We make steel equipment for mine-clearance, rescue and utility teams, who still carry loads by hand where a manned vehicle is too heavy or too risky.
We want to sell them a battery-electric, radio-controlled tracked carrier.

1. 150 a year, at a works cost of about 16,000 euros each.
2. Payload 350 kg, in a bay at least 1.4 m long, 0.5 m wide and 250 mm deep. It loads from either end, over a lip no higher than 500 mm.
3. The floor takes 1 kN on a 100 mm square, and holds a 40 mm layer of loose sand.
4. Empty mass 480 kg.
5. 48 V, with 6 kW of drive power. At least 6 km/h, and 7.5 hours unladen on firm ground.
6. Laden, it climbs 30 degrees, holds there with the power off, and turns on the spot.
7. Ground pressure under 35 kPa laden. 180 mm clear between the tracks. A 20 mm stone under a track must not give a hard knock.
8. Fits a trailer box 2.0 m long, 1.6 m wide and 1.9 m high, aerial up.
9. Carries 10 kg of lamps and cameras at 1.3 m or higher, and our 433 MHz receiver (130 x 70 x 30 mm, two M5 screws 148 mm apart).
10. Batteries change by hand without tools, 25 kg each at most.
11. It stops and brakes if the radio fails, or if someone behind it presses a button. A dead machine can be towed from either end.
12. Works in rain, mud and dust, without wading. Something sturdy meets trees and walls first, all round.
13. A worn track comes off without lifting out the batteries and drives.
14. We are a steel fabrication shop. There is no money for dies or moulds, and our coating oven takes work up to 1.8 x 1.1 x 0.8 m.

**Design reasoning**

**What slope, turn and load ask**

1. *Load cases.* My estimate of the empty mass is about 550 kg, above the 480 kg asked, so I size for 900 kg laden, or 8.83 kN. With rolling resistance of 0.1, a 30 degree slope needs 8.83 x (0.50 + 0.087) = 5.2 kN. On a drive wheel of 103 mm pitch radius that is 267 N m a side. A turn on the spot at a friction of 0.7 needs about 180 N m. I take jolts as 2.5 g.

**Two drive modules and a bridge**

2. *Layout.* One welded hull would be about 1.4 x 1.2 m and would not pass the 1.1 m oven. I split the machine into two drive modules, a platform of two 50 mm box beams, and a cargo body. Most module pieces serve both sides, which helps the cost.

3. *Track.* I buy a rubber track 180 mm wide, with 44 links of 72 mm. Over 810 mm of ground contact it gives 8.83 / (2 x 0.81 x 0.18) = 30 kPa. A 150 mm track would give 36 kPa and fail.

4. *Stones.* Fixed rollers would pass each stone straight into the frame, so four trailing arms a side carry twin rollers. A middle arm's 1.1 kN acts at 113 mm once the arm has settled, against a spring lever of 63 mm: 2.0 kN. The 127 N/mm spring starts at 0.9 kN and yields 9 mm more, about 8 degrees. The wheel then has 25 mm left, the last of it on a polyurethane stop. The end arms have 226 N/mm springs, because they also carry track tension and pitching.

**Turning 2,800 rpm into a climb**

5. *Reduction.* Each side has a 3 kW, 48 V motor. Chain stages of 19:47, 14:35 and 12:30 give 15.5, so the track runs at 7.0 km/h. One stage would need a 186-tooth wheel, 0.94 m across. Planetary hubs would be compact, but stock chain wheels suit the price better. The sprocket gets 140 N m continuous and 420 N m peak.

6. *The overhung final chain.* It runs outside the pod, down to the sprocket. At peak it pulls 420 / 0.076 = 5.5 kN, so I use duplex 10B.
   - The 40 mm sprocket shaft sees about 40 MPa in bending, at an overhang of 46 mm.
   - The 25 mm output shaft sees 5.5 kN x 46.5 mm = 257 N m, or 168 MPa. Both shafts are 42CrMo4; fatigue at their keyways must still be calculated.
   - The output shaft's outer 6205 bearing takes 6.9 kN, against a static rating of about 7.8 kN. That margin is thin, and the brake's 495 N m on a gripping track makes it 8.1 kN: a larger one, such as a 6305, must go in, with a larger housing round it.
   - Two welded ties box the track frame ahead of the sprocket against the chain's twist.

7. *Chain care.* The fast stages run in a welded oil case. Eccentric bearing housings tension the final and second chains, and slots for the motor tension the first. No idler wheels are needed.

8. *Holding.* A 32 N m spring-applied brake on each motor holds 32 x 15.5 = 495 N m at the sprocket. The slope asks 228. A latching hand release frees the machine for towing.

**Keeping the track on, and getting it off**

9. *Tension.* A screw pushes the idler through a 64 N/mm spring, squeezed 36 mm: 2.3 kN, or 1.15 kN in each run. With a rigid screw, the track would go slack as the arms move.

10. *Track change.* The outer posts unbolt with their stems, while the pod stays on its inner stems. The track then slides off outward.

**A floor for boots and sand**

11. *Floor.* It is 2.5 mm S355 on five bearers, with 337.5 mm gaps. I estimate 200 MPa under 1 kN on 100 mm square. At 1.5 mm that grows by (2.5 / 1.5)² to about 550 MPa, past yield. The ends turn up 53.5 mm to hold sand.

12. *Load path.* A bearer sees about 95 MPa under the payload at 2.5 g. The platform beams see about 130 MPa at their bolt holes: 2.5 kN at 237 mm from the middle of each track, on 4.6 cm³.

**Power above the tracks**

13. *Batteries.* Each pod has one pack of 48 V and 72 Ah, about 23 kg, under a latched lid. A single pack would weigh twice that and break the 25 kg limit. Flared guides lead the pack in, and a key lets it seat one way only.

14. *Current and stopping.* Power passes a 200 A fuse and a contactor to the motor controller, on 25 mm² leads. Small cables meet at a terminal block, and a link cable crosses inside the rear platform beam. Each pod has a stop button on its rear face and, in series with it, one on a bracket beside the lid, 340 mm behind the bumper's front edge. Any of the four cuts the contactor and brake coils of both pods. Rear buttons alone would leave someone in front no way to stop the machine. Losing the radio drops both enables.

15. *Heat.* A fan blows filtered air over the motor, and it leaves through louvres near the controller. The pods are therefore drained, not watertight.

**What sticks up and out**

16. Two 33.7 mm hoops carry the aerial and the receiver's tray above the load, and leave tube free to clamp lamps to. A 42.4 mm tube bumper stands outside everything else.

**Making, at 150 a year**

- Frames, pods, covers and brackets: laser-cut plate, folded and welded. Tabs and pilot holes locate some of the pieces for welding.
- Body and platform: sawn box tube.
- Bumper and hoops: bent tube.
- Shafts, pins, hubs and housings: turned and milled.
- Louvres: punched with a standard tool.
- Bought: tracks, motors, brakes, chains and chain wheels, dampers, bearings, cells, electrics, hinges, latches and towing rings.

**Assembly and service**

1. Weld and coat the frames, body, bumper and arch.
2. Fit absorbers, arms, rollers, idler and sprocket shaft to each track frame, then lever the track on.
3. Build the gear unit with its motor on the bench. Fit the electrics to the pod, then the gear unit, and lower the pod over the track.
4. Add posts, walls, door, front stop button, hood, final chain, covers, battery and lid.
5. Bolt both modules to the platform and draw the link cable through, then add body, bumper, arch, fans and guards.
6. Test the stop circuit.

The side door opens once the side rail is unbolted. The chain cover lifts up and its pan drops down with the bumper in place.

**Check against the brief**

1. Cost: not costed; quotes and shop hours must be summed against 16,000 euros. Stock chain drives, shared pieces and die-free plate work serve it.
2. Payload: static strength met by calculation, 95 and 130 of S235's 235 MPa; fatigue at the beams' bolt holes is to be worked out. Bay: met, 1,545 x 553 x 308 mm for 1,400 x 500 x 250, lip at 438 mm for 500.
3. Floor: 1 kN to be tested; sand met, 53.5 mm for 40.
4. Mass: missed, about 550 kg. Bumper and arch are some 38 kg of it. Without them it would still be 512 kg, so I ask the buyer whether 550 will do.
5. Power and speed: met, 2 x 3 kW and 7.0 km/h for 6. Endurance: missed at a steady 6 km/h, and to be tested in mixed use; 6.9 kWh allows a mean of 0.92 kW. At 6 km/h the tracks alone take 5.4 kN x 0.1 x 1.67 m/s = 0.90 kW, so with losses it falls short. Would the buyer accept a pack change during the day?
6. Climb: torque met, 267 of 420 N m, but only for short climbs; the continuous rating holds to about 12 degrees, and how long the motors stand 30 must be worked out. Holding: met, 495 N m for 228. Turning: torque met in short spells, about 180 N m against 140 continuous and 420 peak. Safety against tipping: missed; the machine is estimated to tip at 35 degrees lengthwise, to be tested. Five degrees beyond the climb is too little for a hard stop: the end rollers must stand farther apart, by a distance still to be worked out. Idler and sprocket leave their arms no room for this, so both must move out with them on a longer track, and turning will take more torque. Reversing laden onto a sharp 30 degree ramp can scrape the rear skirt; its lower corner must be cut higher.
7. Ground pressure: met, 30 kPa on average for 35. Clearance: met; between the pods it is at least 222 mm, and 182 at full bump. The arms rise 40 mm, so the inner skirts and stems end above 180 + 40 = 220 mm; skirts as deep as the outer ones, at 123 mm, would leave only 83. Only the ends of pins and axles hang lower, within 11 mm of each track. Stone: met on level ground for the middle arms, with 25 mm of travel left for 20; not shown for the end arms, whose travel under track tension must be worked out; missed laden on a steep slope, where the lowest arms can reach their stops: the end arms need stiffer springs, to be worked out for 30 degrees and then tried over a stone on the level, where they will yield less.
8. Trailer: met, 1,776 x 1,402 x 1,692 mm in 2,000 x 1,600 x 1,900.
9. Lamps: height met, 1,488 mm at the hoops' crown for 1,300; their clamps are not included, and 10 kg on rough ground is to be tested. Receiver: met, holes 148 mm apart.
10. Batteries: met on tools, none; mass not shown, about 23 of 25 kg, until a full pack is weighed.
11. Stopping and towing: met in layout, stopping to be tested. Both pods have stop buttons at front and rear, but the brake release lies under a screwed hatch. Will the buyer accept a tool there, or must it get latches?
12. Weather and knocks: to be tested. The bumper is outermost all round.
13. Track change: met, but slow; bumper, chain cover, final chain with its lower wheel, outer walls, door, the arch's rear foot and the posts come off first.
14. Tooling and oven: met. The largest weldments are the body, about 1.66 m long for 1.8, and the arch, about 1.0 m high for 1.1.

The model below does not have four changes yet: wider roller spacing on a longer track, stiffer end springs, a higher rear skirt corner and a larger output bearing. I hold back its release until all are in it.

design.py (build123d, millimetres) builds the pieces and their assembly, and ends with product, the parts list, where each made piece names the folder of its shop programs. Part 1 of 6:

FILE: design.py
"""Tracked carrier: two drive modules, a platform, a cargo body, a bumper and an equipment arch.

x runs from the front gate to the rear, z is up. In a drive module, v runs outward from the middle of its track.
"""

import math

from build123d import *


# ---------------------------------------------------------------- sizes

GAUGE = 964
CLEAR = {4: 4.5, 5: 5.5, 6: 6.6, 8: 9, 10: 11, 12: 13.5, 14: 15.5}  # clearance holes
PITCH = {4: 0.7, 5: 0.8, 6: 1, 8: 1.25, 10: 1.5, 12: 1.75, 14: 2, 16: 2}
KEYS = {20: (6, 6, 3.5, 2.8), 25: (8, 7, 4, 3.3), 30: (8, 7, 4, 3.3), 40: (12, 8, 5, 3.3)}  # DIN 6885: width, height, depth in shaft, in hub
BEARINGS = {6004: (20, 42, 12, 27), 6204: (20, 47, 14, 28.6), 6205: (25, 52, 15, 33.6)}  # bore, outside, width, inner ring
FLANGE_HEADS = {5: (8, 5.4, 11.8, 1), 6: (10, 6.6, 14.2, 1.1), 8: (13, 8.1, 18, 1.2), 10: (15, 9.2, 22.3, 1.5), 12: (16, 11.5, 26.6, 1.8)}  # DIN 6921: flats, height, flange, its rim
LOCK_NUTS = {5: (8, 4.7, 6.2), 14: (21, 12.8, 17)}  # ISO 7040: flats, hexagon, height
WELD_NUTS = {4: (9, 3.5), 5: (10, 4), 6: (11, 5), 8: (14, 6.5), 10: (17, 8)}  # DIN 929: flats, height
NUT_HOLE = {4: 6, 5: 7, 6: 8, 8: 10.5, 10: 12.5}  # takes a weld nut's pilot
SHEET = 1.5  # covers
WELD_PLAY = 0.3

# Track, 180 x 72 x 44
TRACK_W, TRACK_PITCH, TRACK_LINKS = 180, 72, 44
BELT, TREAD, BELT_EDGE, BELT_SHOULDER = 22, 14, 11, 70  # the carcass thins from its shoulders to its edges
CHANNEL_W, CHANNEL_DEEP = (14, 28), 6  # a channel runs between the two rows of bars
BAR_FLANK = [(10, BELT + TREAD, 6), (18, BELT + 1, 12), (27, BELT - 5, 10)]  # half a tread bar, along the track: width, height and the radius of each corner
BAR_FOOT = (34, 3)  # buried in the carcass
BAR_GAP, BAR_CROWN, BAR_RAMP, BAR_CROWN_R = 19, (18, 66), 89, 30  # a bar, across the track
HORN_IN, HORN_OUT, HORN_H = 14, 28, 22
WINDOW, TOOTH_ANGLE = (40, 21.5), -10  # the sprocket's teeth enter windows between the steel cores
TEETH, WHEEL_R, SPROCKET_T = 9, 95, 20
CORD = TEETH * TRACK_PITCH / 2 / math.pi - WHEEL_R  # the steel cords lie this deep in the belt
SPROCKET_X, AXLE_Z = 588, 300

# Twin rollers and idlers
ROLLER_R, ROLLER_PITCH = 60, 270
ROLLER_Z = TREAD + BELT + ROLLER_R
ROLLER_X = [(k - 1.5) * ROLLER_PITCH for k in range(4)]
RIM_V, RIM_W, RIM_T = 31, 35, 4
DISC_V, DISC_T = 33, 3
HUB_D, HUB_BORE, HUB_V = 56, 43, 62
SEAT_V, SEAT_D, SEAT_STOCK = 44, BEARINGS[6204][1] - 0.02, 0.3  # a roller's bearing seats, N7, bored after welding
COLLAR_D, WHEEL_FLOAT = 30, 0.3  # a wheel floats this far each way between its collars, so that the nuts do not load its balls
CARRIER_R, CARRIER_X = 45, (-170, 260)
CARRIER_Z = AXLE_Z + WHEEL_R - CARRIER_R

# Trailing arms and absorbers
ARM_X, ARM_Z, ARM_V, ARM_T, ARM_EYE = 100, 98, 76, 6, 63  # the roller lies behind and below its pivot
ARM_L, ARM_ANGLE, ARM_SWING = math.hypot(ARM_X, ARM_Z), math.degrees(math.atan2(ARM_Z, ARM_X)), 20
PIVOTS = [(x - ARM_X, ROLLER_Z + ARM_Z) for x in ROLLER_X]
PIN_D, PIN_END, PIN_THREAD, PIN_HOLE, PIN_SOCKET, RUN_OUT = 20, 101, 14, 14.1, 6, 3.5
CLIP_GROOVE, CLIP_W, CLIP_T, CLIP_EDGE = 19, 1.3, 1.2, 3.5  # DIN 471, 20 x 1.2
BUSH_D, BUSH_FLANGE = 23, 1.5
BOSS_D, BOSS_WALL, BOSS_V = 33.7, 5.6, 74.3
STRUT_L, STRUT_DROOP, STRUT_ANGLES = 199, 6, (34, 60, 60, 60)  # the first lies flat, under the tensioner
EYE_D, EYE_W, EYE_END, EYE_FLAT, EYE_NECK = 40, 26, 18, 18, 19
SPRING_BORE, SPRING_FREE, SPRING_SEAT, SPRING_PILOT, PILOT_D, PERCH_D = 33, 158, 24, 15, 28, 58
GRIP_D, GRIP_L = SPRING_BORE + 0.1, 9  # a spring's dead end coil is pressed onto this land, so that it neither turns nor rattles
COILS = {"Absorber spring": (9.5, 8.5), "End spring": (11, 7.75), "Idler spring": (7, 7.5)}  # wire, active coils: 127, 226 and 64 N/mm
SPRING_L = STRUT_L - 2 * SPRING_SEAT
EYE_FACE = SPRING_SEAT + SPRING_PILOT
DAMPER_L, DAMPER_STROKE = STRUT_L + STRUT_DROOP - 2 * EYE_FACE, 35  # extended, between its shoulders
BARREL_D, BARREL_BORE, BARREL_L, BARREL_FLOOR, ROD_GUIDE = 30, 26, 88, 4, 14
ROD_D, PISTON_L, ROD_THREAD, ROD_SCREWED, FINE_PITCH = 12, 10, 10, 13, 1
BUFFER_D, BUMP_L = 28, 13.5  # squeezed by a sixth at full bump
SPACER_D, SPACER_WALL, SPACER_V = 25, 2.3, EYE_W / 2 + 0.3

# Track frame
FRAME_V, FRAME_T = 69, 4
FRAME_OUT = FRAME_V + FRAME_T
FRAME_NOSE, FRAME_LOW, FRAME_TOP, FRAME_TAIL_R = -645, 168, 374, 88
SAG_X, SAG_Z = (CARRIER_X[0] + 55, CARRIER_X[1] - 55), 352  # a slackened track sags into this dip between the carrier rollers
FRAME_TUBE, FRAME_TUBE_WALL, FRAME_TUBES = 50, 2, [(-20, 300), (255, 250)]
FRAME_WINDOWS = [(-118, 243, 116, 76), (88, 276, 106, 92), (340, 290, 80, 100)]
STUB_D, STUB_PILOT, STUB_CORE, STUB_TAP = 30, 20, 10.2, 21
WEB_Z, WEB_GAP, PORTAL_T, PORTAL_Z = (228, 362), 62, 8, 323  # a web behind each pair of stubs straddles an absorber
TAIL_TIE_W, TAIL_TIE_T, TAIL_TIE_R, TAIL_TIE_ANGLE = 55, 6, 126, 220  # one tie lies level behind the portal web, the other slants under the sprocket
THRUST_X, THRUST_T, THRUST_Z, THRUST_TUBE_L = -392, 12, 246, 110
SPANNER_X, SPANNER_Z = (-274, -205), (232, 344)  # jam nut and screw are reached here, from the door or from under the body

# Tensioner. The screw sets the fork bar, and a spring between bar and yoke holds the track at about 1.2 kN as set, and keeps it tight through the whole travel of the arms.
FORK_X, FORK_BAR, FORK_T, FORK_D, FORK_TAB, FORK_TAP = -471, 30, 20, 80, 16, 22
FORK_BACK, FORK_AHEAD, TAKE_UP = 60, 3, 30
RECOIL_D, RECOIL_T, RECOIL_GAP = 70, 10, 1  # the track is set right when this gap is left; in reverse, or on a stone, the yoke recoils into the rubber
YOKE_X = FORK_X - FORK_T - RECOIL_T - RECOIL_GAP
IDLER_SPRING_D, IDLER_SPRING_L, IDLER_SPRING_FREE = 44, 92, 128
CUP_D, CUP_WALL, CUP_L, CUP_CAP = 50, 2, IDLER_SPRING_L - RECOIL_T - RECOIL_GAP, 5
SCREW_D, SCREW_L, SCREW_COLLAR, SCREW_FLATS, SCREW_HEX = 16, 109, 5, 15, 14
JAM_PITCH, JAM_FLATS, JAM_H, JAM_THREAD = 1.5, 30, 10, 22  # ISO 4035, M20 x 1.5
SCREW_TAIL = THRUST_T + THRUST_TUBE_L + JAM_H + 6

# Sprocket shaft
SHAFT_D, SHAFT_PLAY, SHAFT_ENDS = 40, 0.03, (-124, 162)
DRIVE_HUB_D, DRIVE_HUB_V, DRIVE_FLANGE_D, DRIVE_FLANGE_T, DRIVE_PCD = 60, 45, 116, 10, 92
DRIVE_BOLTS, DRIVE_SCREW_V = range(30, 360, 60), 19
UNIT_SIDE, UNIT_BOLTS, UNIT_FLANGE, UNIT_RING, UNIT_GRUB, UNIT_GRUBS = 130, 102, 16, 51.8, 43.2, (120, 240)  # UCF208

# Chain gear
CHAINS = {"06B": dict(pitch=9.525, roller=6.35, inner=5.72, link=8.53, pin=3.28, over=13.5, plate=8.2, tooth=5.2, row=10.24),
          "10B": dict(pitch=15.875, roller=10.16, inner=9.65, link=13.28, pin=5.08, over=19.6, plate=14.7, tooth=9.1, row=16.59)}  # ISO 606
WHEELS = {"Motor pinion": ("first", 19, 20, 46, 25, 6), "Layshaft wheel": ("first", 47, 30, 60, 32, 8), "Layshaft pinion": ("second", 14, 30, 52, 32, 6),
          "Output wheel": ("second", 35, 30, 90, 32, 0), "Final pinion": ("final", 12, 25, 42, 42, 0), "Final wheel": ("final", 30, 40, 90, 32, 0)}  # stage, teeth, bore, hub, length, set screw
TAPER_D, TAPER_GRIP, TAPER_WHEELS = 70, 0.06, ("Output wheel", "Final wheel")  # taper bush 2012, drawn shut: it grips with 240 N m on 30 and 330 N m on 40 before the key bears
STAGES = {"final": ("10B", 2, 12, 30, 60, 140), "second": ("10B", 1, 14, 35, 46, -15.5), "first": ("06B", 2, 19, 47, 72, 74)}  # chain, rows, teeth, teeth, links, v
WHEEL_L, WHEEL_KEY_L, FINAL_KEY_V, FINAL_KEY_L, PINION_KEY_L = 32, 28, 142.5, 36, 40
LAY_D, LAY_SEAT, LAY_COLLAR, OUTPUT_END, OUTPUT_TAP = 30, 25, 36, 152, 20
END_WASHER_D, END_WASHER_T = 34, 3
GEAR_V, GEAR_T, GEAR_R, GEAR_X, GEAR_FOOT, GEAR_BOLT_V = 93, 4, 6, (400, 640), 54, 68
GEAR_ROOM, GEAR_FLANGE, GEAR_TOP, GEAR_SCREW_COUNT, CARD_T, DOWEL_D = 2, 13, 724, 14, 0.5, 6
# Each pair of housings is turned hole by hole on its eccentric: the output shaft's sets the final chain (10 mm), the layshaft's the second (11 mm).
ECCENTRIC, INDEX_HOLES, LAY_SETTING, OUTPUT_SETTING = 6, 24, -30, -45
MOTOR_SHIFT = (-18, 2)  # the motor follows in slots, and sets the first chain
RIB_T, RIB_H, RIB_BEHIND = 6, 22, 16  # one rib lies under the output shaft, the other just behind the gear case's front bolts
OIL_PORT = 18  # the drain plug is reached through the pod's rail, behind the chain cover
HOUSING_V, HOUSING_D, HOUSING_FLANGE, HOUSING_T, HOUSING_PCD, HOUSING_END = 86, 72, 108, 6, 92, 109
SEAL_D, SEAL_BORE, SEAL_W = 42, 32, 7
MOTOR_D, MOTOR_L, MOTOR_V, MOTOR_PCD, MOTOR_SHAFT = 190, 106, 56, 160, 20
MOTOR_PILOT, MOTOR_BOX, MOTOR_BOLTS = 60, 107, (90, 150, 210, 270)
PILOT_PLAY = 0.2
BRAKE_D, BRAKE_L, BRAKE_PCD, BRAKE_BOLTS = 148, 54.9, 132, (60, 180, 300)
RELEASE_R, RELEASE_W, RELEASE_T, RELEASE_ANGLE, RELEASE_SWING = 105, 16, 4, 120, 30  # the hand release, for towing

# Pod
SIDE_V, SIDE_T = 111, 5
WALL_V = SIDE_V + SIDE_T
SKIN_V = WALL_V + SHEET
POD_FRONT, POD_REAR, POD_TOP = -675, 735, 730
NOSE_Z, NOSE_X, TAIL_X, TAIL_Z = 556, -555, 661, 665
FLOOR_Z, FLOOR_T, RAIL_Z = 476.5, 2.5, 528
DECK_Z = FLOOR_Z + FLOOR_T
SEAM_Z, BAND_Z, BAND_X, BOLT_Z, SKIRT_Z = 507, 483, -574, 495, 120
SEAM_X, LID_PLAY, LID_LIP = -61, 0.5, 16
POST_X, POST_W, POST_D, POST_WALL, POST_Z = (-390, 420), 70, 30, 2, (115, 478)
STEM_W, STEM_Z, MID_X, MID_Z, MID_W, MID_END, STUB_Z = 110, 145, 5, 250, 40, 222, (245, 355)  # between the tracks, no stem or skirt hangs below MID_END: 180 clear, and 40 for the arms' travel
STUBS = [(x, z) for x in POST_X for z in STUB_Z] + [(MID_X, MID_Z)]
POST_SLEEVE, SLEEVE_WALL = 22, 4  # a sleeve in a post or a beam bears its bolt's whole preload
BRACE_W, BRACE_Z, BRACE_END = 28, 372, 670  # the rear stem's brace carries the final chain's pull
STEM_TOP, STRAP_PLATE, STRAP_X = FLOOR_Z - 2, 4, ((-522, -258), (346, 455))
WALL_SCREW_Z, WALL_SCREW_X = (160, 305, 467), 45
CHEEK_X, CHEEK_SCREW = -640, (-655, BOLT_Z)
FRONT_SCREWS = [CHEEK_SCREW, (-625, BOLT_Z)] + [(POST_X[0] - WALL_SCREW_X, z) for z in WALL_SCREW_Z]
INNER_SCREWS = [screw for screw in FRONT_SCREWS if screw[1] > MID_END]
REAR_SCREWS = [(715, BOLT_Z)] + [(POST_X[1] + WALL_SCREW_X, z) for z in WALL_SCREW_Z]
BAND_SCREWS = [(x, BOLT_Z) for x in (-236, -92, 195, 335)]  # the front stop button's bracket holds the band's front end
BAND_BOLTS = [(x, BOLT_Z) for x in (-508, -477, -388, -299, -272, 360)]
DOOR_MID, DOOR_SLOT, DOOR_SLOT_Z = sum(POST_X) / 2, (58, 19.5), MID_Z + 5
DOOR_LATCHES = [(DOOR_MID + dx, 187) for dx in (-285, 285)]
TURN_PLATE, TURN_BOSS, TURN_WING = (62, 40, 6), (30, 12), (42, 10, 23)  # a door's quarter-turn latch: escutcheon, boss and wing
TURN_THREAD, TURN_FLATS, TURN_SPINDLE, TURN_SQUARE = 22, 20, 12, 8
TONGUE_L, TONGUE_W, TONGUE_T, TONGUE_STUD, KEEPER_GAP, KEEPER_H = 36, 18, 3, 6.5, 21, 28  # its tongue turns in behind an ear of the stem
STRIP_SCREWS = [(x, 131) for x in (DOOR_LATCHES[0][0], DOOR_LATCHES[1][0], DOOR_MID)]
FRONT_KNEE_Z, WALL_LIP = 305, 12
REAR_KNEE = (620, 230)
HINGE_W, HINGE_LEAF, HINGE_T, HINGE_AXIS, HINGE_HOLES, HINGE_SWING = 58, 23, 3, 5.2, (14, 18), 105
HINGE_BAR, NOSE_HOLES = 8, (71, 7)
LID_AXIS, LID_SWING = (POD_FRONT - HINGE_AXIS, SEAM_Z), 100
STAY_ARM, STAY_ANGLE, STAY_PIN = 100, 25, (-400, 560)
STAY_T, STAY_W, STAY_SLOT, STAY_BUSH, STAY_BUSH_L, STAY_PAD = 3, 22, 8.4, 8, 5, 3
DOOR_STAY_X, DOOR_STAY_V, DOOR_STAY_Z, DOOR_STAY_W = MID_X - 31, 104.5, (440, 300), 18  # its eye on the door, its pin on the stem
LUG_L, LUG_H, LUG_BUSH_L = 20, 30, 3.5
DOUBLER_T, DOUBLER_L, DOUBLER_W = 4, 50, 120  # under the lid's latch and catch
LEDGE_W, FOAM_W, FOAM_T, FOAM_GAP = 30, 12, 6, 4  # the seam between lid and hood
DOOR_HINGE_X = (-170, 285)
DOOR_HINGE_SCREWS = [[(x + dx, BAND_Z + up * HINGE_HOLES[0]) for x in DOOR_HINGE_X for dx in (-HINGE_HOLES[1], HINGE_HOLES[1])] for up in (1, -1)]
BADGE, BADGE_L, BADGE_H, BADGE_T, BADGE_RIVETS = (32, 374), 123, 35, 1.5, 108
HOOD_SCREW_Z, HOOD_REAR_V = 517, (-80, 80)
HOOD_SCREWS = [(x, HOOD_SCREW_Z) for x in (135, 345)]
HATCH_X, HATCH_L, HATCH_W, HATCH_RIM = 155, 170, 170, 12
GASKET_T, GASKET_GAP = 2, 1.6
COVER_V, COVER_TOP, COVER_TOP_R, COVER_R, COVER_EAR, COVER_SCREW_Z = 168, 635, 70, 96, 12, (622, 345)
COVER_SPLIT, PAN_LAP, PAN_INSET = 308, 12, SHEET + 0.3  # the chain cover parts behind the bumper
VENT, VENT_W, VENT_H, VENT_D = (264, 626), 148, 142, 44
FAN, FAN_T, FAN_HOLES, FAN_BORE = 127, 38, 113.3, 122
OUTLET, MESH_T = (60, 626), 0.5
LOUVRES, LOUVRE_PITCH, LOUVRE_L, LOUVRE_W, LOUVRE_H, LOUVRE_T = 6, 22, 98, 15, 7, 1
BUTTON, KEY_SWITCH, PANEL_HOLE = (-14, 621), (28, 621), 22.3
STOP_Z, SWITCH_DEEP, STOP_DEEP = 590, 42, 30  # the stop button on the rear face
TAB_SCREWS, CLIP_SCREW, CLIP_REACH = [(66, 688), (66, 708)], (237, 719), 12
TAB_X, TAB_T, TAB_H = (56, 92), 4, 38  # carries the hood's socket, under the hatch
GUARD_T, GUARD_GAP, GUARD_V, GUARD_X, GUARD_Z, GUARD_FOLD, GUARD_SLANT = 1.5, 10, 175, (-66, 148), (543, 713), 40, 15
GUARD_SCREWS, GUARD_WINDOW = [(-52, 703), (-52, 555), (22, 555)], (10, 679, 60, 705)
GUARD_HOLE, GUARD_PITCH = 10, 21
LATCH_PIVOT, LATCH_CRANK, LATCH_BAIL_Z, LATCH_OPEN, LATCH_NECK, BAIL_WIRE, BAIL_W = 12, 14, 10.5, 100, 8, 5, 26
LATCH_T, BAIL_BACK, CATCH_COLLAR, CATCH_HEAD, CATCH_POST_HEAD = 2.5, 175, 4, 14, 17
LID_LATCH_X, LID_REACH, LID_LATCH_SCREWS = -42, 78, [(-8, -24), (-8, 24)]
CATCH_L, CATCH_W, CATCH_H = 32, 16, 20

# Battery and electrics
GUIDE_PLAY, GUIDE_L, GUIDE_FLARE, GUIDE_ANGLE, GUIDE_RELIEF = 1, 60, 10, 30, 22
CASE_KEY_L, CASE_KEY_T, CASE_KEY_Z, KEY_SLOT = 20, 6, 14, 30
CELLS, CELL_T, CELL_W, CELL_H, POLE_Y = 13, 33, 148, 130, 55
MANAGER_L, MANAGER_W, MANAGER_H, MANAGER_X, MANAGER_HOLES = 162, 102, 22, -130, (76, 70)
SENSE_SOCKET, SENSE_H = (150, -34), 10  # on the cell module
CASE_X, CASE_L, CASE_W, CASE_H, CASE_T, CASE_LIP, CASE_FLANGE = -345, 446, 164, 184, 2, 22, 17
CASE_SCREWS = [(sx * (CASE_L + CASE_LIP + 4) / 2, v) for sx in (-1, 1) for v in (-60, 60)]
CASE_TOP = DECK_Z + CASE_H + CASE_T
HANDLE_L, HANDLE_H, HANDLE_V, GUIDE_H, PAD_T = 140, 50, 58, 40, 20
PLUG_X, PLUG_POLES, PLUG_H, PLUG_L, PLUG_BOSS = 110, 27, 25, 65, 16  # from the middle of the case
LEAD_D, LEAD_Z = 10, CASE_TOP + PLUG_H / 2
BULKHEAD_T = 3
LEDGE_Z = POD_TOP - SHEET - FOAM_GAP
BULKHEAD_X = SEAM_X + BULKHEAD_T / 2  # its rear face
DRIVER, DRIVER_W, DRIVER_H, DRIVER_D, DRIVER_HOLES = (-23, 592), 170, 120, 55, (154, 104)
STUD_PITCH, STUD_Z, STUD_D, STUD_L, SENSOR_SOCKET = 30, 605, 14, 12, (45, 560)
STUDS = {pole: DRIVER[0] + (k - 2) * STUD_PITCH for k, pole in enumerate(("B+", "B-", "U", "V", "W"))}
FUSE, CONTACTOR, CONVERTER, STRIP = (100, -19), (62, -83), (-17, -56), (-22, 50)  # x and v on the floor
FUSE_HOLES, CONTACTOR_HOLES, CONVERTER_HOLES, STRIP_HOLES = 88, 68, 80, 108
FUSE_STUDS, FUSE_H, CONTACTOR_STUDS, CONTACTOR_D, CONTACTOR_H, CONVERTER_W, CONVERTER_H, STRIP_H, STRIP_PITCH, EAR_T = 50, 26, 26, 52, 66, 40, 32, 16, 9, 3
WAYS = [STRIP[1] + (k - 4.5) * STRIP_PITCH for k in range(10)]  # where the cables reach the terminal block
BOARD, BOARD_L, BOARD_W, BOARD_T, BOARD_HOLES, MOUNT_H = (80, 42), 110, 90, 1.6, (98, 78), 15
LINK_SOCKET, RADIO_HOLE = (140, 493), (80, 497)
SOCKET_THREAD, SOCKET_PITCH, SOCKET_BACK, SOCKET_FLATS, SOCKET_HEX, SOCKET_H = 20, 1.5, 10, 24, 6, 20  # the M23 circular connectors of hood and link
COUPLING_THREAD, COUPLING_D, COUPLING_L, INSERT_D, ELBOW_D, ELBOW_Z, GLAND_D, GLAND_L = 23, 26, 9, 17, 24, 25, 20, 42  # their angled plugs
TRUNK_D, STOP_LEAD_D, KEY_LEAD_D = 9, 6, 5  # cables of 12, 4 and 2 cores of 0.5 mm2
FRONT_STOP, STOP_BOX, STOP_BOX_SCREWS, STOP_SEAT = (-548, 159), (68, 52), (-16, 16), (72, 48)  # the front stop button's housing, at x and v, stands on a bracket beside the lid
STOP_HOLE, STOP_GROMMET, STOP_SCREWS = (-548, 492), 10, [(-565, 493), (-531, 493)]
STOP_ENTRY, STOP_PASS, STOP_LANE = (139, 14), (WAYS[9], 520), 91  # its lead enters the housing from below, and passes the bulkhead and the battery's guides
DRAIN_D, DRAIN_V, DRAIN_X = 6, 100, (POD_FRONT + 30, SEAM_X - 15, SEAM_X + 15, POD_REAR - 30)  # beside the track, at both ends of each bay

# Platform
BEAM, BEAM_WALL, BEAM_Z = 50, 2.5, 292
END_T, END_W, END_Z = 8, 66, (226, 374)
BEAM_Y = GAUGE / 2 - WALL_V - END_T
TIE, TIE_Y, MOUNT_Y, LINK_Y, LINK_HOLE, BEAM_SLEEVE = 30, 150, 245, 325, 20, POST_SLEEVE

# Cargo body
BODY_X, BODY_Y, BODY_TOP = 775, 303, 693
TUBE, TUBE_WALL, PANEL = 25, 1.5, 1.5
RAIL_H, RAIL_W, BED_Z, FOOT_T = 60, 30, 382, 5
BED_T, BED_BEND = 2.5, 4  # the floor bears a foot or a box's corner between two bearers, and is bent up at both ends
BED_LIP_Z = 438  # its ends rise past the gap under the gates, so that it holds a 50 mm bed of sand
STANCHION_X, BEARER_W = (-BODY_X + TUBE / 2, -233, 233, BODY_X - TUBE / 2), 40
BEARER_X = [k * (BODY_X - BEARER_W / 2) / 2 for k in range(-2, 3)]
SLOT_L, SLOT_H, SLOT_Z, SLOT_PITCH, SLOTS = 56, 24, 652, 155.5, 10
GATE_X, GATE_Y, GATE_Z, GATE_SLOTS, GATE_PAD = 802, 302, 433, (-228, -76, 76, 228), 52
SILL_Z, SILL_T, CAP_T = (335, 431), 3, 10
GATE_AXIS, GATE_HINGE_Y, STRAP_TOP, STRAP_W, STRAP_T, LEAF_T, GATE_BOLT = (818, 388), 255, 497, 24, 12, 6, (22, 361)
RING, RING_Y, RING_D, RING_W, RING_L, CLIP_L = (812, 410), 175, 14, 66, 78, 36
WEB_T, WEB_TAB = 4, (396, 418)  # in the sill behind each towing ring
GATE_REACH, GATE_LATCH_SCREWS = 72, [(16, 0), (31, 0)]
TOGGLE_PIVOT, TOGGLE_CRANK, TOGGLE_BAIL_Z, TOGGLE_EAR, TOGGLE_W, TOGGLE_T, TOGGLE_BAIL_W = 15.5, 24, 13.5, 9, 32, 1.5, 19  # a gate's latch
TOGGLE_FOOT, TOGGLE_REST, TOGGLE_MOUTH, TOGGLE_BAIL_UP = (-36, 38), (-36, -30, 5), -38, 115
TOGGLE_BACK, TOGGLE_BELLY = [(0, 23), (-70, 13), (-85, 19), (-95, 19)], [(-95, 13), (-81, 4), (-40, 5), (-20, 5), (0, 11)]  # its lever tapers to a raised thumb tip
LATCH_KINDS = {"Lid": (LATCH_PIVOT, LATCH_CRANK, LATCH_BAIL_Z, LID_REACH, BAIL_BACK), "Gate": (TOGGLE_PIVOT, TOGGLE_CRANK, TOGGLE_BAIL_Z, GATE_REACH, TOGGLE_BAIL_UP)}
GATE_BUFFER, GATE_BUFFER_AT = (2.5, 10, 20), (BODY_Y - 9, BODY_TOP - TUBE - 14)  # squeezed to 2, each keeps about 450 N on its latch
GATE_LATCH_X = GATE_X - TUBE / 2 - GATE_REACH

# Bumper
BUMPER_D, BUMPER_WALL, BUMPER_R = 42.4, 2, 200
BUMPER_X, BUMPER_Y, BUMPER_Z, BUMPER_SEAM = 867, 680, 304, 400
BUMPER_V = BUMPER_Y - GAUGE / 2
BRACKET_T, BRACKET_Z, BRACKET_BOLT_Z, HORN_T, HORN_BOLTS = 4, (116, 371), 140, 6, [(789, 408), (789, 346)]
BRACKET_DEEP, BRACKET_STEP_Z, BRACKET_CORNER = 37, 230, 14  # the flange beside the door ends at the step
BOW_SHIFT = 2  # each bow is set in slots, so that the side rails fit between the two
EAR_V, EAR_Z, RAIL_AWAY = 170, (255, 337), 360
GUSSET_L, GUSSET_KNEE_Z, GUSSET_TOE = 136, 245, 14
RAIL_TAB_V, RAIL_EAR_L, RAIL_EAR_H = 192, 60, 18

# Arch
HOOP_D, HOOP_WALL, HOOP_R = 33.7, 2, 125
ARCH_X, ARCH_Y, HOOP_X, HOOP_FOOT = 246, 634, 66, 166
KNEE_Z, SHOULDER_Z, CROWN_Y, CROWN_Z = 1020, 1368, 385, 1488
SHELF_X, SHELF_V, SHELF_Z, SHELF_T, SHELF_RAIL = (-4, 466), (128, 180), 524, 8, 16
SHELF_RAIL_AT = (SHELF_V[1] + SHELF_RAIL / 2, SHELF_Z + SHELF_T / 2)
FOOT_X, FOOT_W, FOOT_BOLTS, FOOT_REACH, FOOT_HOLE, FOOT_PLATE = (30, 412), 72, 22, 58, 47, 5
FOOT_V = (SKIN_V, SKIN_V + STRAP_PLATE)  # the rear foot stands on the post's strap
LEG_GUSSET_W, LEG_GUSSET_H, HOOP_COLLAR_D, HOOP_COLLAR_T = 26, 58, 44, 8
TIE_Z, TIE_H, TIE_T, LEAD_HOLE, LEAD_HOLE_Z, LEAD_HOLE_Y = 1247, 44, 3, 12, 1195, 130
TRAY_L, TRAY_W, TRAY_Z, TRAY_LIP, TRAY_INSET = 430, 226, (1459, 1509), 24, 3
TRAY_SCREWS = [(x, y) for x in (-99, 99) for y in (-196, 0, 196)]
RADIO_L, RADIO_W, RADIO_H = 130, 70, 30
WHIP_TOP, WHIP_X, WHIP_Y, WHIP_BOX, WHIP_SCREWS = 1692, -10, 15, 54, (52, 26)


# ---------------------------------------------------------------- worked-out places

def polar(r, angle, centre=(0, 0)):
    return centre[0] + r * math.cos(math.radians(angle)), centre[1] + r * math.sin(math.radians(angle))


def solve(function, low, high):
    """Where a rising function passes zero."""
    for _ in range(50):
        middle = (low + high) / 2
        low, high = (middle, high) if function(middle) < 0 else (low, middle)
    return low


def wraps(wheels):
    """For wheels (x, z, r) that a band passes clockwise: the angles at which it meets and leaves each."""
    leaves = [math.degrees(math.atan2(b[1] - a[1], b[0] - a[0]) + math.acos((a[2] - b[2]) / math.dist(a[:2], b[:2]))) for a, b in zip(wheels, wheels[1:] + wheels[:1])]
    return [(leave + (leaves[k - 1] - leave) % 360, leave) for k, leave in enumerate(leaves)]


def band_legs(wheels):
    """Each wheel with its angles, the length round it, and the length of the run to the next."""
    nexts = wheels[1:] + wheels[:1]
    return [(w, meet, leave, w[2] * math.radians(meet - leave), math.sqrt(math.dist(w[:2], n[:2]) ** 2 - (w[2] - n[2]) ** 2)) for w, n, (meet, leave) in zip(wheels, nexts, wraps(wheels))]


def track_wheels(idler_x, depth=0.0):
    return [(SPROCKET_X, AXLE_Z, WHEEL_R + depth), (ROLLER_X[-1], ROLLER_Z, ROLLER_R + depth), (ROLLER_X[0], ROLLER_Z, ROLLER_R + depth), (idler_x, AXLE_Z, WHEEL_R + depth)]


IDLER_X = -solve(lambda x: sum(leg[3] + leg[4] for leg in band_legs(track_wheels(-x, CORD))) - TRACK_LINKS * TRACK_PITCH, 500, 700)


def on_track(s):
    """The cord line, s along it from the sprocket's rearmost tooth: x along the track, z outward."""
    legs = band_legs(track_wheels(IDLER_X, CORD))
    s = (s + legs[0][0][2] * math.radians(legs[0][1] % 360 - TOOTH_ANGLE)) % (TRACK_LINKS * TRACK_PITCH)
    for wheel, meet, leave, arc, run in legs:
        if s <= arc + run:
            angle = meet - math.degrees(min(s, arc) / wheel[2])
            x, z = polar(max(s - arc, 0), angle - 90, polar(wheel[2], angle, wheel))
            return Location((x, 0, z), (0, 90 - angle, 0))
        s -= arc + run


def pitch_radius(chain, teeth):
    return CHAINS[chain]["pitch"] / 2 / math.sin(math.pi / teeth)


def chain_stage(stage, wheel, toward, wheel_angle):
    """From the chain wheel's place and angle: the pinion's place and angle, and the chain's pins about the wheel."""
    chain, rows, small, large, links, v = STAGES[stage]
    pitch, r1, r2 = CHAINS[chain]["pitch"], pitch_radius(chain, large), pitch_radius(chain, small)
    lean = lambda c: math.asin((r1 - r2) / c)
    c = solve(lambda c: 2 * c * math.cos(lean(c)) / pitch + large * (0.5 + lean(c) / math.pi) + small * (0.5 - lean(c) / math.pi) - links, r1 + r2, 600)
    pinion, half, run = polar(c, toward), 90 - math.degrees(lean(c)), c * math.cos(lean(c)) / pitch
    wrap, first = small * half / 180, (toward + half - wheel_angle) * large / 360 % 1
    pins = []
    for s in (first + k for k in range(links)):
        if s < run:
            pins.append(polar(s * pitch, toward + half - 90, polar(r1, toward + half)))
        elif s < run + wrap:
            angle = toward + half - (s - run) * 360 / small
            pins.append(polar(r2, angle, pinion))
        elif s < 2 * run + wrap:
            pins.append(polar((s - run - wrap) * pitch, toward - half - 90, polar(r2, toward - half, pinion)))
        else:
            pins.append(polar(r1, toward - half - (s - 2 * run - wrap) * 360 / large))
    return (wheel[0] + pinion[0], wheel[1] + pinion[1]), angle, pins


def chain_room(wheel, centre, spare):
    """The outside of the gear case round a wheel and its chain."""
    chain, teeth = STAGES[WHEELS[wheel][0]][0], WHEELS[wheel][1]
    return *centre, math.ceil(pitch_radius(chain, teeth) + CHAINS[chain]["plate"] / 2 + spare + GEAR_ROOM) + SHEET


def round_band(wheels, count):
    """Evenly spaced places on a band round wheels."""
    legs, spots, s = band_legs(wheels), [], 0
    pitch = sum(leg[3] + leg[4] for leg in legs) / count
    for wheel, meet, _, arc, run in legs:
        while s < arc + run and len(spots) < count:
            angle = meet - math.degrees(min(s, arc) / wheel[2])
            spots.append(polar(max(s - arc, 0), angle - 90, polar(wheel[2], angle, wheel)))
            s += pitch
        s -= arc + run
    return spots


OUTPUT, OUTPUT_ANGLE, FINAL_PINS = chain_stage("final", (SPROCKET_X, AXLE_Z), 90, 0)
LAYSHAFT, LAY_ANGLE, SECOND_PINS = chain_stage("second", OUTPUT, 180, OUTPUT_ANGLE)
MOTOR, MOTOR_ANGLE, FIRST_PINS = chain_stage("first", LAYSHAFT, 180, LAY_ANGLE)
SECOND_FACE = STAGES["second"][5] - CHAINS["10B"]["tooth"] / 2 + WHEEL_L  # hubs bear on the shafts' collars here
FIRST_FACE = STAGES["first"][5] + (CHAINS["06B"]["row"] + CHAINS["06B"]["tooth"]) / 2 - WHEEL_L
PINION_FACE = STAGES["final"][5] + (CHAINS["10B"]["row"] + CHAINS["10B"]["tooth"]) / 2
SLEEVE_V = (HOUSING_V + BEARINGS[6205][2], PINION_FACE - WHEELS["Final pinion"][4])
LAY_BORE, OUTPUT_BORE = polar(-ECCENTRIC, LAY_SETTING, LAYSHAFT), polar(-ECCENTRIC, OUTPUT_SETTING, OUTPUT)
DRUM = [chain_room("Layshaft pinion", LAY_BORE, ECCENTRIC + 6), chain_room("Output wheel", OUTPUT_BORE, ECCENTRIC)]  # the deep part of the oil bath, round the second chain
TRAY = [chain_room("Layshaft wheel", LAY_BORE, ECCENTRIC), DRUM[1]]  # the shallow part, round the first
TRAY += [TRAY[0], chain_room("Motor pinion", (MOTOR[0] + MOTOR_SHIFT[0], MOTOR[1]), 3)]
GEAR_SPOTS = round_band([(x, z, r + 6) for x, z, r in TRAY], 2 * GEAR_SCREW_COUNT)
GEAR_SCREWS, GEAR_DOWELS = GEAR_SPOTS[1::2], GEAR_SPOTS[8::GEAR_SCREW_COUNT]
OIL_PLUGS, BREATHER = [polar(DRUM[1][2] - 8, -90, OUTPUT_BORE), (LAY_BORE[0] + 80, LAYSHAFT[1] - 60)], (LAY_BORE[0] + 80, LAYSHAFT[1] + 70)  # drain and level; filler
GEAR_BOLT_X = (GEAR_X[0] + 17, sum(GEAR_X) / 2, GEAR_X[1] - 17)
RIB_X = (OUTPUT[0], GEAR_BOLT_X[0] + RIB_BEHIND)
HOUSING_BOLTS = [polar(HOUSING_PCD / 2, 45 + 90 * k) for k in range(4)]
COVER_WHEELS = [(SPROCKET_X, COVER_TOP, COVER_TOP_R), (SPROCKET_X, AXLE_Z, COVER_R)]
COVER_FLANKS = [[(SPROCKET_X + side * (COVER_EAR + COVER_R - (COVER_R - COVER_TOP_R) * (z - AXLE_Z) / (COVER_TOP - AXLE_Z)), z) for side in (-1, 1)] for z in COVER_SCREW_Z]
COVER_HOOD_SCREWS = [polar(COVER_TOP_R + COVER_EAR, a, COVER_WHEELS[0]) for a in (20, 90, 160)] + COVER_FLANKS[0]
PAN_SCREWS = [polar(COVER_R + COVER_EAR, a, COVER_WHEELS[1]) for a in (-15, 195, 270)]
COVER_WALL_SCREWS = COVER_FLANKS[1] + PAN_SCREWS
COVER_SCREWS = COVER_HOOD_SCREWS + COVER_WALL_SCREWS
FAN_SCREWS, OUTLET_SCREWS = ([(x + sx * FAN_HOLES / 2, z + sz * FAN_HOLES / 2) for sx in (-1, 1) for sz in (-1, 1)] for x, z in (VENT, OUTLET))
HOOD_SOCKET = (WAYS[5], (TAB_SCREWS[0][1] + TAB_SCREWS[1][1]) / 2)
CLIP_R = STOP_LEAD_D / 2 + 1.1
HATCH_SCREWS = [(HATCH_X + sx * (HATCH_L / 2 - HATCH_RIM), sv * (HATCH_W / 2 - HATCH_RIM)) for sx in (-1, 1) for sv in (-1, 1)]
HOOD_LATCH_SCREWS = [(LID_LATCH_X - x, v) for x, v in LID_LATCH_SCREWS]
STAY_EYE = polar(STAY_ARM, STAY_ANGLE, LID_AXIS)
STAY_SHUT, STAY_OPEN = (math.dist(polar(STAY_ARM, STAY_ANGLE + swing, LID_AXIS), STAY_PIN) for swing in (0, LID_SWING))
DOOR_AXIS = (SKIN_V + HINGE_AXIS, BAND_Z)
DOOR_STAY_OPEN = math.dist(polar(DOOR_AXIS[0] - DOOR_STAY_V, HINGE_SWING + 180, polar(BAND_Z - DOOR_STAY_Z[0], HINGE_SWING - 90, DOOR_AXIS)), (DOOR_STAY_V, DOOR_STAY_Z[1]))
FOOT_WALL_BOLTS = [(x + dx, BOLT_Z) for x in FOOT_X for dx in (-FOOT_BOLTS, FOOT_BOLTS)]
FOOT_SHELF_BOLTS = [(x + dx, v + FOOT_HOLE) for x, v in zip(FOOT_X, FOOT_V) for dx in (-FOOT_BOLTS, FOOT_BOLTS)]
DRIVER_SCREWS = [(DRIVER[0] + sv * DRIVER_HOLES[0] / 2, DRIVER[1] + sz * DRIVER_HOLES[1] / 2) for sv in (-1, 1) for sz in (-1, 1)]
DECK_SCREWS = {"fuse": [(FUSE[0] + k * FUSE_HOLES / 2, FUSE[1]) for k in (-1, 1)], "contactor": [(CONTACTOR[0] + k * CONTACTOR_HOLES / 2, CONTACTOR[1]) for k in (-1, 1)],
               "converter": [(CONVERTER[0], CONVERTER[1] + k * CONVERTER_HOLES / 2) for k in (-1, 1)], "strip": [(STRIP[0], STRIP[1] + k * STRIP_HOLES / 2) for k in (-1, 1)]}
BOARD_SCREWS = [(BOARD[0] + sx * BOARD_HOLES[0] / 2, BOARD[1] + sv * BOARD_HOLES[1] / 2) for sx in (-1, 1) for sv in (-1, 1)]
SPROCKET_SEATS = [(SHAFT_D, 0, 2 * DRIVE_HUB_V - 10), (SHAFT_D, FINAL_KEY_V, FINAL_KEY_L)]  # shaft diameter, v, length
LAY_SEATS = [(LAY_D, FIRST_FACE + WHEEL_L / 2, WHEEL_KEY_L), (LAY_D, SECOND_FACE - WHEEL_L / 2, WHEEL_KEY_L)]
OUTPUT_SEATS = [LAY_SEATS[1], (LAY_SEAT, OUTPUT_END - PINION_KEY_L / 2, PINION_KEY_L + KEYS[LAY_SEAT][0])]  # the second runs out, for a key with square ends
DOOR_X = (POST_X[0] + POST_W / 2 + 1, POST_X[1] - POST_W / 2 - 1)
BADGE_HOLES = [(BADGE[0] + side * BADGE_RIVETS / 2, BADGE[1]) for side in (-1, 1)]
LOUVRE_Y = [(k - (LOUVRES - 1) / 2) * LOUVRE_PITCH for k in range(LOUVRES)]
LOUVRE_PLATE = (VENT_W - 8, VENT_H - 6)
PLUG_SCREWS = [(PLUG_X - dx, 0) for dx in (20, 34)]
PLUG_BOSSES = [(PLUG_X - PLUG_L + 10, side * PLUG_POLES / 2) for side in (-1, 1)]
HANDLE_SCREWS = [(sx * HANDLE_L / 2, sy * HANDLE_V) for sx in (-1, 1) for sy in (-1, 1)]
MANAGER_SCREWS = [(MANAGER_X + sx * MANAGER_HOLES[0] / 2, sy * MANAGER_HOLES[1] / 2) for sx in (-1, 1) for sy in (-1, 1)]
BAY_Y = BODY_Y - TUBE  # the side sheets lie against the frame here
HINGE_BOLTS = [(side * GATE_HINGE_Y + dy, GATE_BOLT[1]) for side in (-1, 1) for dy in (-GATE_BOLT[0], GATE_BOLT[0])]
BRACKET_V = WALL_V + POST_D
RADIO_SCREWS = [(0, side * (RADIO_L / 2 + 9)) for side in (-1, 1)]
LID_OUTLINE = [(POD_FRONT, SEAM_Z + 1), (POD_FRONT, NOSE_Z), (NOSE_X, POD_TOP), (SEAM_X - 1, POD_TOP)]
HOOD_OUTLINE = [(SEAM_X + 1, POD_TOP), (TAIL_X, POD_TOP), (POD_REAR, TAIL_Z), (POD_REAR, SEAM_Z + 1)]
LID_V = WALL_V + LID_PLAY + SHEET  # outer face of the lid's sides
HOOP_HALF = [(-HOOP_FOOT, ARCH_Y, SHELF_Z + SHELF_T / 2), (-HOOP_X, ARCH_Y, KNEE_Z), (-HOOP_X, ARCH_Y, SHOULDER_Z), (-HOOP_X, CROWN_Y, CROWN_Z)]
HOOP_PATH = [(x, -y, z) for x, y, z in HOOP_HALF] + HOOP_HALF[::-1]
HOOP_HOLES = [(y, LEAD_HOLE_Z) for y in (-ARCH_Y, ARCH_Y)] + [(y, CROWN_Z) for y in (-LEAD_HOLE_Y, LEAD_HOLE_Y)]
BOW_PATH = [(BUMPER_SEAM, -BUMPER_Y, 0), (BUMPER_X, -BUMPER_Y, 0), (BUMPER_X, BUMPER_Y, 0), (BUMPER_SEAM, BUMPER_Y, 0)]
GATE_SWING = solve(lambda a: BUMPER_D / 2 - (GATE_AXIS[0] - GATE_X - STRAP_T) - polar(BUMPER_X - GATE_AXIS[0], a)[0] - polar(GATE_AXIS[1] - BUMPER_Z, a)[1], 90, 170)  # its straps come to lie on the bumper
LOW_EYES = [polar(ARM_EYE, -ARM_ANGLE, pivot) for pivot in PIVOTS]
TOP_EYES = [polar(STRUT_L, angle, low) for angle, low in zip(STRUT_ANGLES, LOW_EYES)]
TAIL_TIES = [((POST_X[1] + (PORTAL_T + TAIL_TIE_W) / 2, WEB_Z[1] - TAIL_TIE_T / 2), 0), (polar(TAIL_TIE_R, TAIL_TIE_ANGLE, (SPROCKET_X, AXLE_Z)), TAIL_TIE_ANGLE - 90)]  # middle, slope


# ---------------------------------------------------------------- features

CUT = Mode.SUBTRACT


def holes(d, spots):
    """Round holes in the open sketch."""
    with Locations(*spots):
        Circle(d / 2, mode=CUT)


def oblong(x0, y0, x1, y1, radius=0, mode=Mode.ADD):
    """A rectangle between two corners, in the open sketch."""
    with Locations(((x0 + x1) / 2, (y0 + y1) / 2)):
        RectangleRounded(abs(x1 - x0), abs(y1 - y0), radius, mode=mode) if radius else Rectangle(abs(x1 - x0), abs(y1 - y0), mode=mode)


def land(d, z0, z1, mode=Mode.ADD, at=(0, 0)):
    """A diameter between two heights, on the open part."""
    with Locations((*at, (z0 + z1) / 2)):
        Cylinder(d / 2, abs(z1 - z0), mode=mode)


def block(xs, ys, zs, mode=Mode.ADD):
    with Locations((sum(xs) / 2, sum(ys) / 2, sum(zs) / 2)):
        Box(abs(xs[1] - xs[0]), abs(ys[1] - ys[0]), abs(zs[1] - zs[0]), mode=mode)


def bar(d, start, way, length, mode=Mode.ADD):
    with Locations(Plane(start, z_dir=way).location):
        Cylinder(d / 2, length, align=(Align.CENTER, Align.CENTER, Align.MIN), mode=mode)


def hexagon(flats, z0, z1, mode=Mode.ADD):
    with BuildSketch(Plane.XY.offset(z0)) as flat:
        RegularPolygon(flats / 2, 6, major_radius=False)
    extrude(flat.sketch, amount=z1 - z0, mode=mode)


def drill(d, starts, way, depth):
    with Locations(*[Plane(start, z_dir=way).location for start in starts]):
        Cylinder(d / 2, depth, align=(Align.CENTER, Align.CENTER, Align.MIN), mode=CUT)


def rims(part, *places):
    """The round edges about z at (diameter, height)."""
    circles = [e for e in part.edges().filter_by(GeomType.CIRCLE) if math.hypot(e.arc_center.X, e.arc_center.Y) < 0.01]
    return [e for e in circles for d, z in places if abs(2 * e.radius - d) < 0.1 and abs(e.arc_center.Z - z) < 0.01]


def keyseat(d, z, length):
    """A DIN 6885 seat toward +x in the open part's shaft."""
    width, height, depth, _ = KEYS[d]
    with BuildSketch(Plane.YZ.offset(d / 2 - depth)) as seat:
        with Locations((0, z)):
            SlotOverall(length, width, rotation=90)
    extrude(seat.sketch, amount=height, mode=CUT)


def keyway(d, z0, z1):
    width, _, _, depth = KEYS[d]
    block((0, d / 2 + depth), (-width / 2, width / 2), (z0, z1), CUT)

def inset(points, by):
    """An open polyline moved to its right."""
    ways = [(Vector(*b) - Vector(*a)).normalized() for a, b in zip(points, points[1:])]
    normals = [Vector(w.Y, -w.X) for w in ways]
    pairs = zip(normals[:1] + normals, normals + normals[-1:])
    return [tuple(Vector(*p) + (m + n) * (by / (1 + m.dot(n))))[:2] for p, (m, n) in zip(points, pairs)]


def folded(plane, points, t, r):
    """Section of a sheet t thick, bent to an inside radius r; points are the corners of the face on its left."""
    with BuildSketch(plane) as section:
        Polygon(*points, *inset(points, t)[::-1], align=None)
        for k in range(1, len(points) - 1):
            a, b, c = (Vector(*p) for p in points[k - 1:k + 2])
            convex = (b - a).cross(c - b).Z < 0
            for corner, radius in ((points[k], r + t * convex), (inset(points, t)[k], r + t * (not convex))):
                fillet(section.vertices().sort_by_distance((*corner, 0))[0], radius)
    return section.sketch


def hull(wheels, grow=0.0):
    """The outline of a band round wheels (x, z, r), grown outward."""
    angles = wraps(wheels)
    with BuildSketch() as outline:
        with BuildLine():
            for wheel, after, (meet, leave) in zip(wheels, wheels[1:] + wheels[:1], angles):
                ThreePointArc(*(polar(wheel[2] + grow, a, wheel) for a in (meet, (meet + leave) / 2, leave)))
                Line(polar(wheel[2] + grow, leave, wheel), polar(after[2] + grow, leave, after))
        make_face()
    return outline.sketch


def round_corners(sketch, radius, *corners):
    fillet([sketch.vertices().sort_by_distance((*c, 0))[0] for c in corners], radius)


def box_section(plane, w, h, wall):
    with BuildSketch(plane) as section:
        RectangleRounded(w, h, 2 * wall)
        RectangleRounded(w - 2 * wall, h - 2 * wall, wall, mode=CUT)
    return section.sketch


def box_tube(w, h, wall, length):
    """Stock box section along z, about its middle."""
    with BuildPart() as tube:
        extrude(box_section(Plane.XY, w, h, wall), amount=length / 2, both=True)
    return tube.part


def round_tube(d, wall, z0, z1):
    with BuildPart() as tube:
        land(d, z0, z1)
        land(d - 2 * wall, z0, z1, CUT)
    return tube.part


def bent_tube(points, d, wall, radius):
    with BuildPart() as tube:
        with BuildLine():
            path = FilletPolyline(*points, radius=radius)
        with BuildSketch(Plane(points[0], z_dir=Vector(points[1]) - Vector(points[0]))):
            Circle(d / 2)
            if wall:
                Circle(d / 2 - wall, mode=CUT)
        sweep(path=path)
    return tube.part


def other_hand(part):
    with BuildPart() as mirrored:
        add(part)
        mirror(about=Plane.XZ, mode=Mode.REPLACE)
    return mirrored.part


# ---------------------------------------------------------------- track frame

def make_frame_plate():
    dip = [(SAG_X[1] + 30, FRAME_TOP), (SAG_X[1], SAG_Z), (SAG_X[0], SAG_Z), (SAG_X[0] - 30, FRAME_TOP)]
    with BuildPart() as plate:
        with BuildSketch(Plane.XZ) as outline:
            corners = [(FRAME_NOSE, FRAME_TOP - 35), (FRAME_NOSE, AXLE_Z - 45), (PIVOTS[0][0] - 20, FRAME_LOW), (SPROCKET_X - 70, FRAME_LOW)]
            Polygon(*corners, polar(FRAME_TAIL_R, -50, (SPROCKET_X, AXLE_Z)), (SPROCKET_X, FRAME_TOP), *dip, (FRAME_NOSE + 45, FRAME_TOP), align=None)
            round_corners(outline, 15, *corners, *dip)
            with Locations((SPROCKET_X, AXLE_Z)):
                Circle(FRAME_TAIL_R)
                with GridLocations(UNIT_BOLTS, UNIT_BOLTS, 2, 2):
                    Circle(CLEAR[14] / 2, mode=CUT)
            with Locations((SPROCKET_X + 50, AXLE_Z)):  # the shaft slides in from the rear
                SlotCenterToCenter(100, SHAFT_D + 10, mode=CUT)
            oblong(FRAME_NOSE - 10, AXLE_Z - FORK_BAR / 2 - 0.3, FORK_X + FORK_BACK + FORK_T / 2, AXLE_Z + FORK_BAR / 2 + 0.3, mode=CUT)  # guides the idler's fork
            oblong(SPANNER_X[0], SPANNER_Z[0], SPANNER_X[1], SPANNER_Z[1], 8, CUT)
            holes(BOSS_D + WELD_PLAY, PIVOTS)
            holes(STUB_PILOT + WELD_PLAY, STUBS)
            holes(PIN_D + 0.3, TOP_EYES + [(x, CARRIER_Z) for x in CARRIER_X])
            stop = ARM_SWING - ARM_ANGLE - math.degrees(0.5 / ARM_EYE)
            for pivot in PIVOTS:  # these notches stop the arms once the bump stops are squeezed
                add(hull([(*polar(ARM_EYE, stop - back, pivot), SPACER_D / 2 + play) for back, play in ((0, 0.5), (20, 2))]), mode=CUT)
            for x, z, w, h in FRAME_WINDOWS:
                oblong(x - w / 2, z - h / 2, x + w / 2, z + h / 2, 20, CUT)
        extrude(amount=FRAME_T / 2, both=True)
    return plate.part


def make_frame_tube():
    return box_tube(FRAME_TUBE, FRAME_TUBE, FRAME_TUBE_WALL, 2 * FRAME_V)


def make_pivot_boss():
    return round_tube(BOSS_D, (BOSS_D - BUSH_D) / 2, -BOSS_V, BOSS_V)


def make_stub():
    length = SIDE_V - FRAME_OUT
    with BuildPart() as stub:
        land(STUB_D, 0, length)
        land(STUB_PILOT, 0.5 - FRAME_T, 0)
        land(STUB_CORE, -FRAME_T, length, CUT)
        land(12, length - STUB_TAP, length, CUT)
        chamfer(rims(stub, (STUB_D, length), (STUB_PILOT, 0.5 - FRAME_T)), 0.8)
    return stub.part


def web_outline(arch_z):
    """Ties both frame plates together behind the stubs, so that the platform's roll moment loads the plates in their own planes."""
    with BuildSketch() as outline:
        oblong(-FRAME_V, WEB_Z[0], FRAME_V, WEB_Z[1])
        oblong(-WEB_GAP / 2, WEB_Z[0] - 20, WEB_GAP / 2, arch_z, 14, CUT)
    return outline.sketch


def make_thrust_plate():
    with BuildPart() as plate:
        with BuildSketch(Plane.YZ):
            add(web_outline(THRUST_Z))
            holes(PIN_D + 0.4, [(0, AXLE_Z)])
        extrude(amount=THRUST_T)
    return plate.part


def make_thrust_tube():
    return round_tube(SPACER_D, SPACER_WALL, 0, THRUST_TUBE_L)


def make_portal_web():
    with BuildPart() as web:
        with BuildSketch(Plane.YZ):
            add(web_outline(PORTAL_Z))
        extrude(amount=PORTAL_T / 2, both=True)
    return web.part


def make_tail_tie():
    """Boxes the frame ahead of the sprocket, so that the overhung final chain does not twist the outer plate."""
    with BuildPart() as tie:
        with BuildSketch():
            Rectangle(TAIL_TIE_W, 2 * FRAME_V)
        extrude(amount=TAIL_TIE_T / 2, both=True)
    return tie.part


# ---------------------------------------------------------------- suspension

def make_arm_plate():
    with BuildPart() as arm:
        with BuildSketch(Plane.XZ):
            add(hull([(0, 0, 25), (ARM_L, 0, 20)]))
            holes(PIN_HOLE, [(0, 0), (ARM_EYE, 0), (ARM_L, 0)])
        extrude(amount=ARM_T / 2, both=True)
    return arm.part


def with_socket(blank):
    """A hexagon key holds the pin here while its nuts are run on."""
    with BuildPart() as pin:
        add(blank)
        land(PIN_SOCKET, -PIN_END, PIN_SOCKET + 2 - PIN_END, CUT)
        hexagon(PIN_SOCKET + 0.1, -PIN_END, PIN_SOCKET - PIN_END, CUT)
    return pin.part


def arm_pin_blank():
    with BuildPart() as pin:
        land(PIN_THREAD, -PIN_END, PIN_END)
        land(PIN_D - 0.05, -ARM_V, ARM_V)
        chamfer(rims(pin, (PIN_THREAD, -PIN_END), (PIN_THREAD, PIN_END)), 1.5)
        chamfer(rims(pin, (PIN_D, -ARM_V), (PIN_D, ARM_V)), 0.4)
    return pin.part


def make_arm_pin():
    return with_socket(arm_pin_blank())


def clip_groove(face):
    """For a circlip under a face, on the open part."""
    land(PIN_D, face - 0.2 - CLIP_W, face - 0.2, CUT)
    land(CLIP_GROOVE, face - 0.2 - CLIP_W, face - 0.2)


def make_frame_pin():
    end = -FRAME_OUT - CLIP_W - CLIP_EDGE
    with BuildPart() as pin:
        land(PIN_D - 0.03, end, FRAME_OUT)
        land(PIN_D + 6, FRAME_OUT, FRAME_OUT + 5)
        clip_groove(-FRAME_OUT)
        chamfer(rims(pin, (PIN_D, end), (PIN_D + 6, FRAME_OUT + 5)), 1)
    return pin.part


def make_spacer():
    return round_tube(SPACER_D, SPACER_WALL, SPACER_V, FRAME_V)


def make_arm_sleeve():
    return round_tube(SPACER_D, SPACER_WALL, SPACER_V, ARM_V)


def absorber_eye_blank():
    """The turned end of an absorber, about the eye's middle: it seats the spring and centres it."""
    with BuildPart() as eye:
        land(EYE_D, -EYE_END, EYE_NECK)
        land(PERCH_D, EYE_NECK, SPRING_SEAT)
        land(GRIP_D, SPRING_SEAT, SPRING_SEAT + GRIP_L)
        land(PILOT_D, SPRING_SEAT, EYE_FACE)
        chamfer(rims(eye, (EYE_D, -EYE_END)), 5)
        chamfer(rims(eye, (PERCH_D, EYE_NECK), (PERCH_D, SPRING_SEAT)), 0.5)
        chamfer(rims(eye, (PILOT_D, EYE_FACE), (GRIP_D, SPRING_SEAT + GRIP_L)), 0.8)
    return eye.part


def make_absorber_eye():
    with BuildPart() as eye:
        add(absorber_eye_blank())
        for side in (-1, 1):
            block((-EYE_D, EYE_D), (side * EYE_W / 2, side * EYE_D), (-EYE_END, EYE_FLAT), CUT)
        drill(BUSH_D, [(0, -EYE_D, 0)], (0, 1, 0), 2 * EYE_D)
        land(ROD_THREAD - FINE_PITCH, EYE_FACE - ROD_SCREWED - 4, EYE_FACE, CUT)
        land(ROD_THREAD, EYE_FACE - ROD_SCREWED - 2, EYE_FACE, CUT)  # M10 x 1, for the damper's stud
    return eye.part


def make_absorber_spring(wire=COILS["Absorber spring"][0]):
    return round_tube(SPRING_BORE + 2 * wire, wire, 0, SPRING_L)


def make_end_spring():
    """The first and the last arm also carry the track's tension and the pitch on a slope."""
    return make_absorber_spring(COILS["End spring"][0])


# ---------------------------------------------------------------- rollers, idlers and tensioner

def roller_hub_blank():
    rough = SEAT_D - 2 * SEAT_STOCK
    with BuildPart() as hub:
        land(HUB_D, -HUB_V, HUB_V)
        land(HUB_BORE, -HUB_V, HUB_V, CUT)
        for side in (-1, 1):
            land(rough, side * SEAT_V, side * HUB_V, CUT)
            chamfer(rims(hub, (rough, side * HUB_V), (HUB_D, side * HUB_V)), 1)
    return hub.part


def make_roller_hub():
    with BuildPart() as hub:
        add(roller_hub_blank())
        for side in (-1, 1):
            land(SEAT_D, side * SEAT_V, side * HUB_V, CUT)
    return hub.part


def wheel_disc(r, hole):
    with BuildPart() as disc:
        with BuildSketch():
            Circle(r - RIM_T - WELD_PLAY / 2)
            Circle((HUB_D + WELD_PLAY) / 2, mode=CUT)
            with PolarLocations((r - RIM_T + HUB_D / 2) / 2, 5):  # mud falls out here
                Circle(hole / 2, mode=CUT)
        extrude(amount=DISC_T)
    return disc.part


def make_roller_disc():
    return wheel_disc(ROLLER_R, 12)


def make_idler_disc():
    return wheel_disc(WHEEL_R, 40)


def make_roller_rim():
    return round_tube(2 * ROLLER_R, RIM_T, 0, RIM_W)


def make_idler_rim():
    return round_tube(2 * WHEEL_R, RIM_T, 0, RIM_W)


def roller_axle_blank():
    seat = BEARINGS[6204][0] - 0.015  # g6: the inner rings slide on it
    with BuildPart() as axle:
        land(PIN_THREAD, -PIN_END, PIN_END)
        land(seat, -ARM_V, ARM_V)
        land(23, 1 - SEAT_V, SEAT_V - 1)
        chamfer(rims(axle, (PIN_THREAD, -PIN_END), (PIN_THREAD, PIN_END)), 1.5)
        chamfer(rims(axle, (seat, -ARM_V), (seat, ARM_V)), 0.4)
    return axle.part


def make_roller_axle():
    return with_socket(roller_axle_blank())


def make_axle_collar():
    bore, outside, width, ring = BEARINGS[6204]
    length = ARM_V - SEAT_V - width - WHEEL_FLOAT
    with BuildPart() as collar:
        land(ring - 1.6, 0, 1.5)
        land(outside - 1, 1.5, 4)  # shields the bearing's seal
        land(COLLAR_D, 4, length)
        land(bore + 0.1, 0, length, CUT)
        chamfer(rims(collar, (COLLAR_D, length), (bore + 0.1, 0), (bore + 0.1, length)), 0.5)
    return collar.part
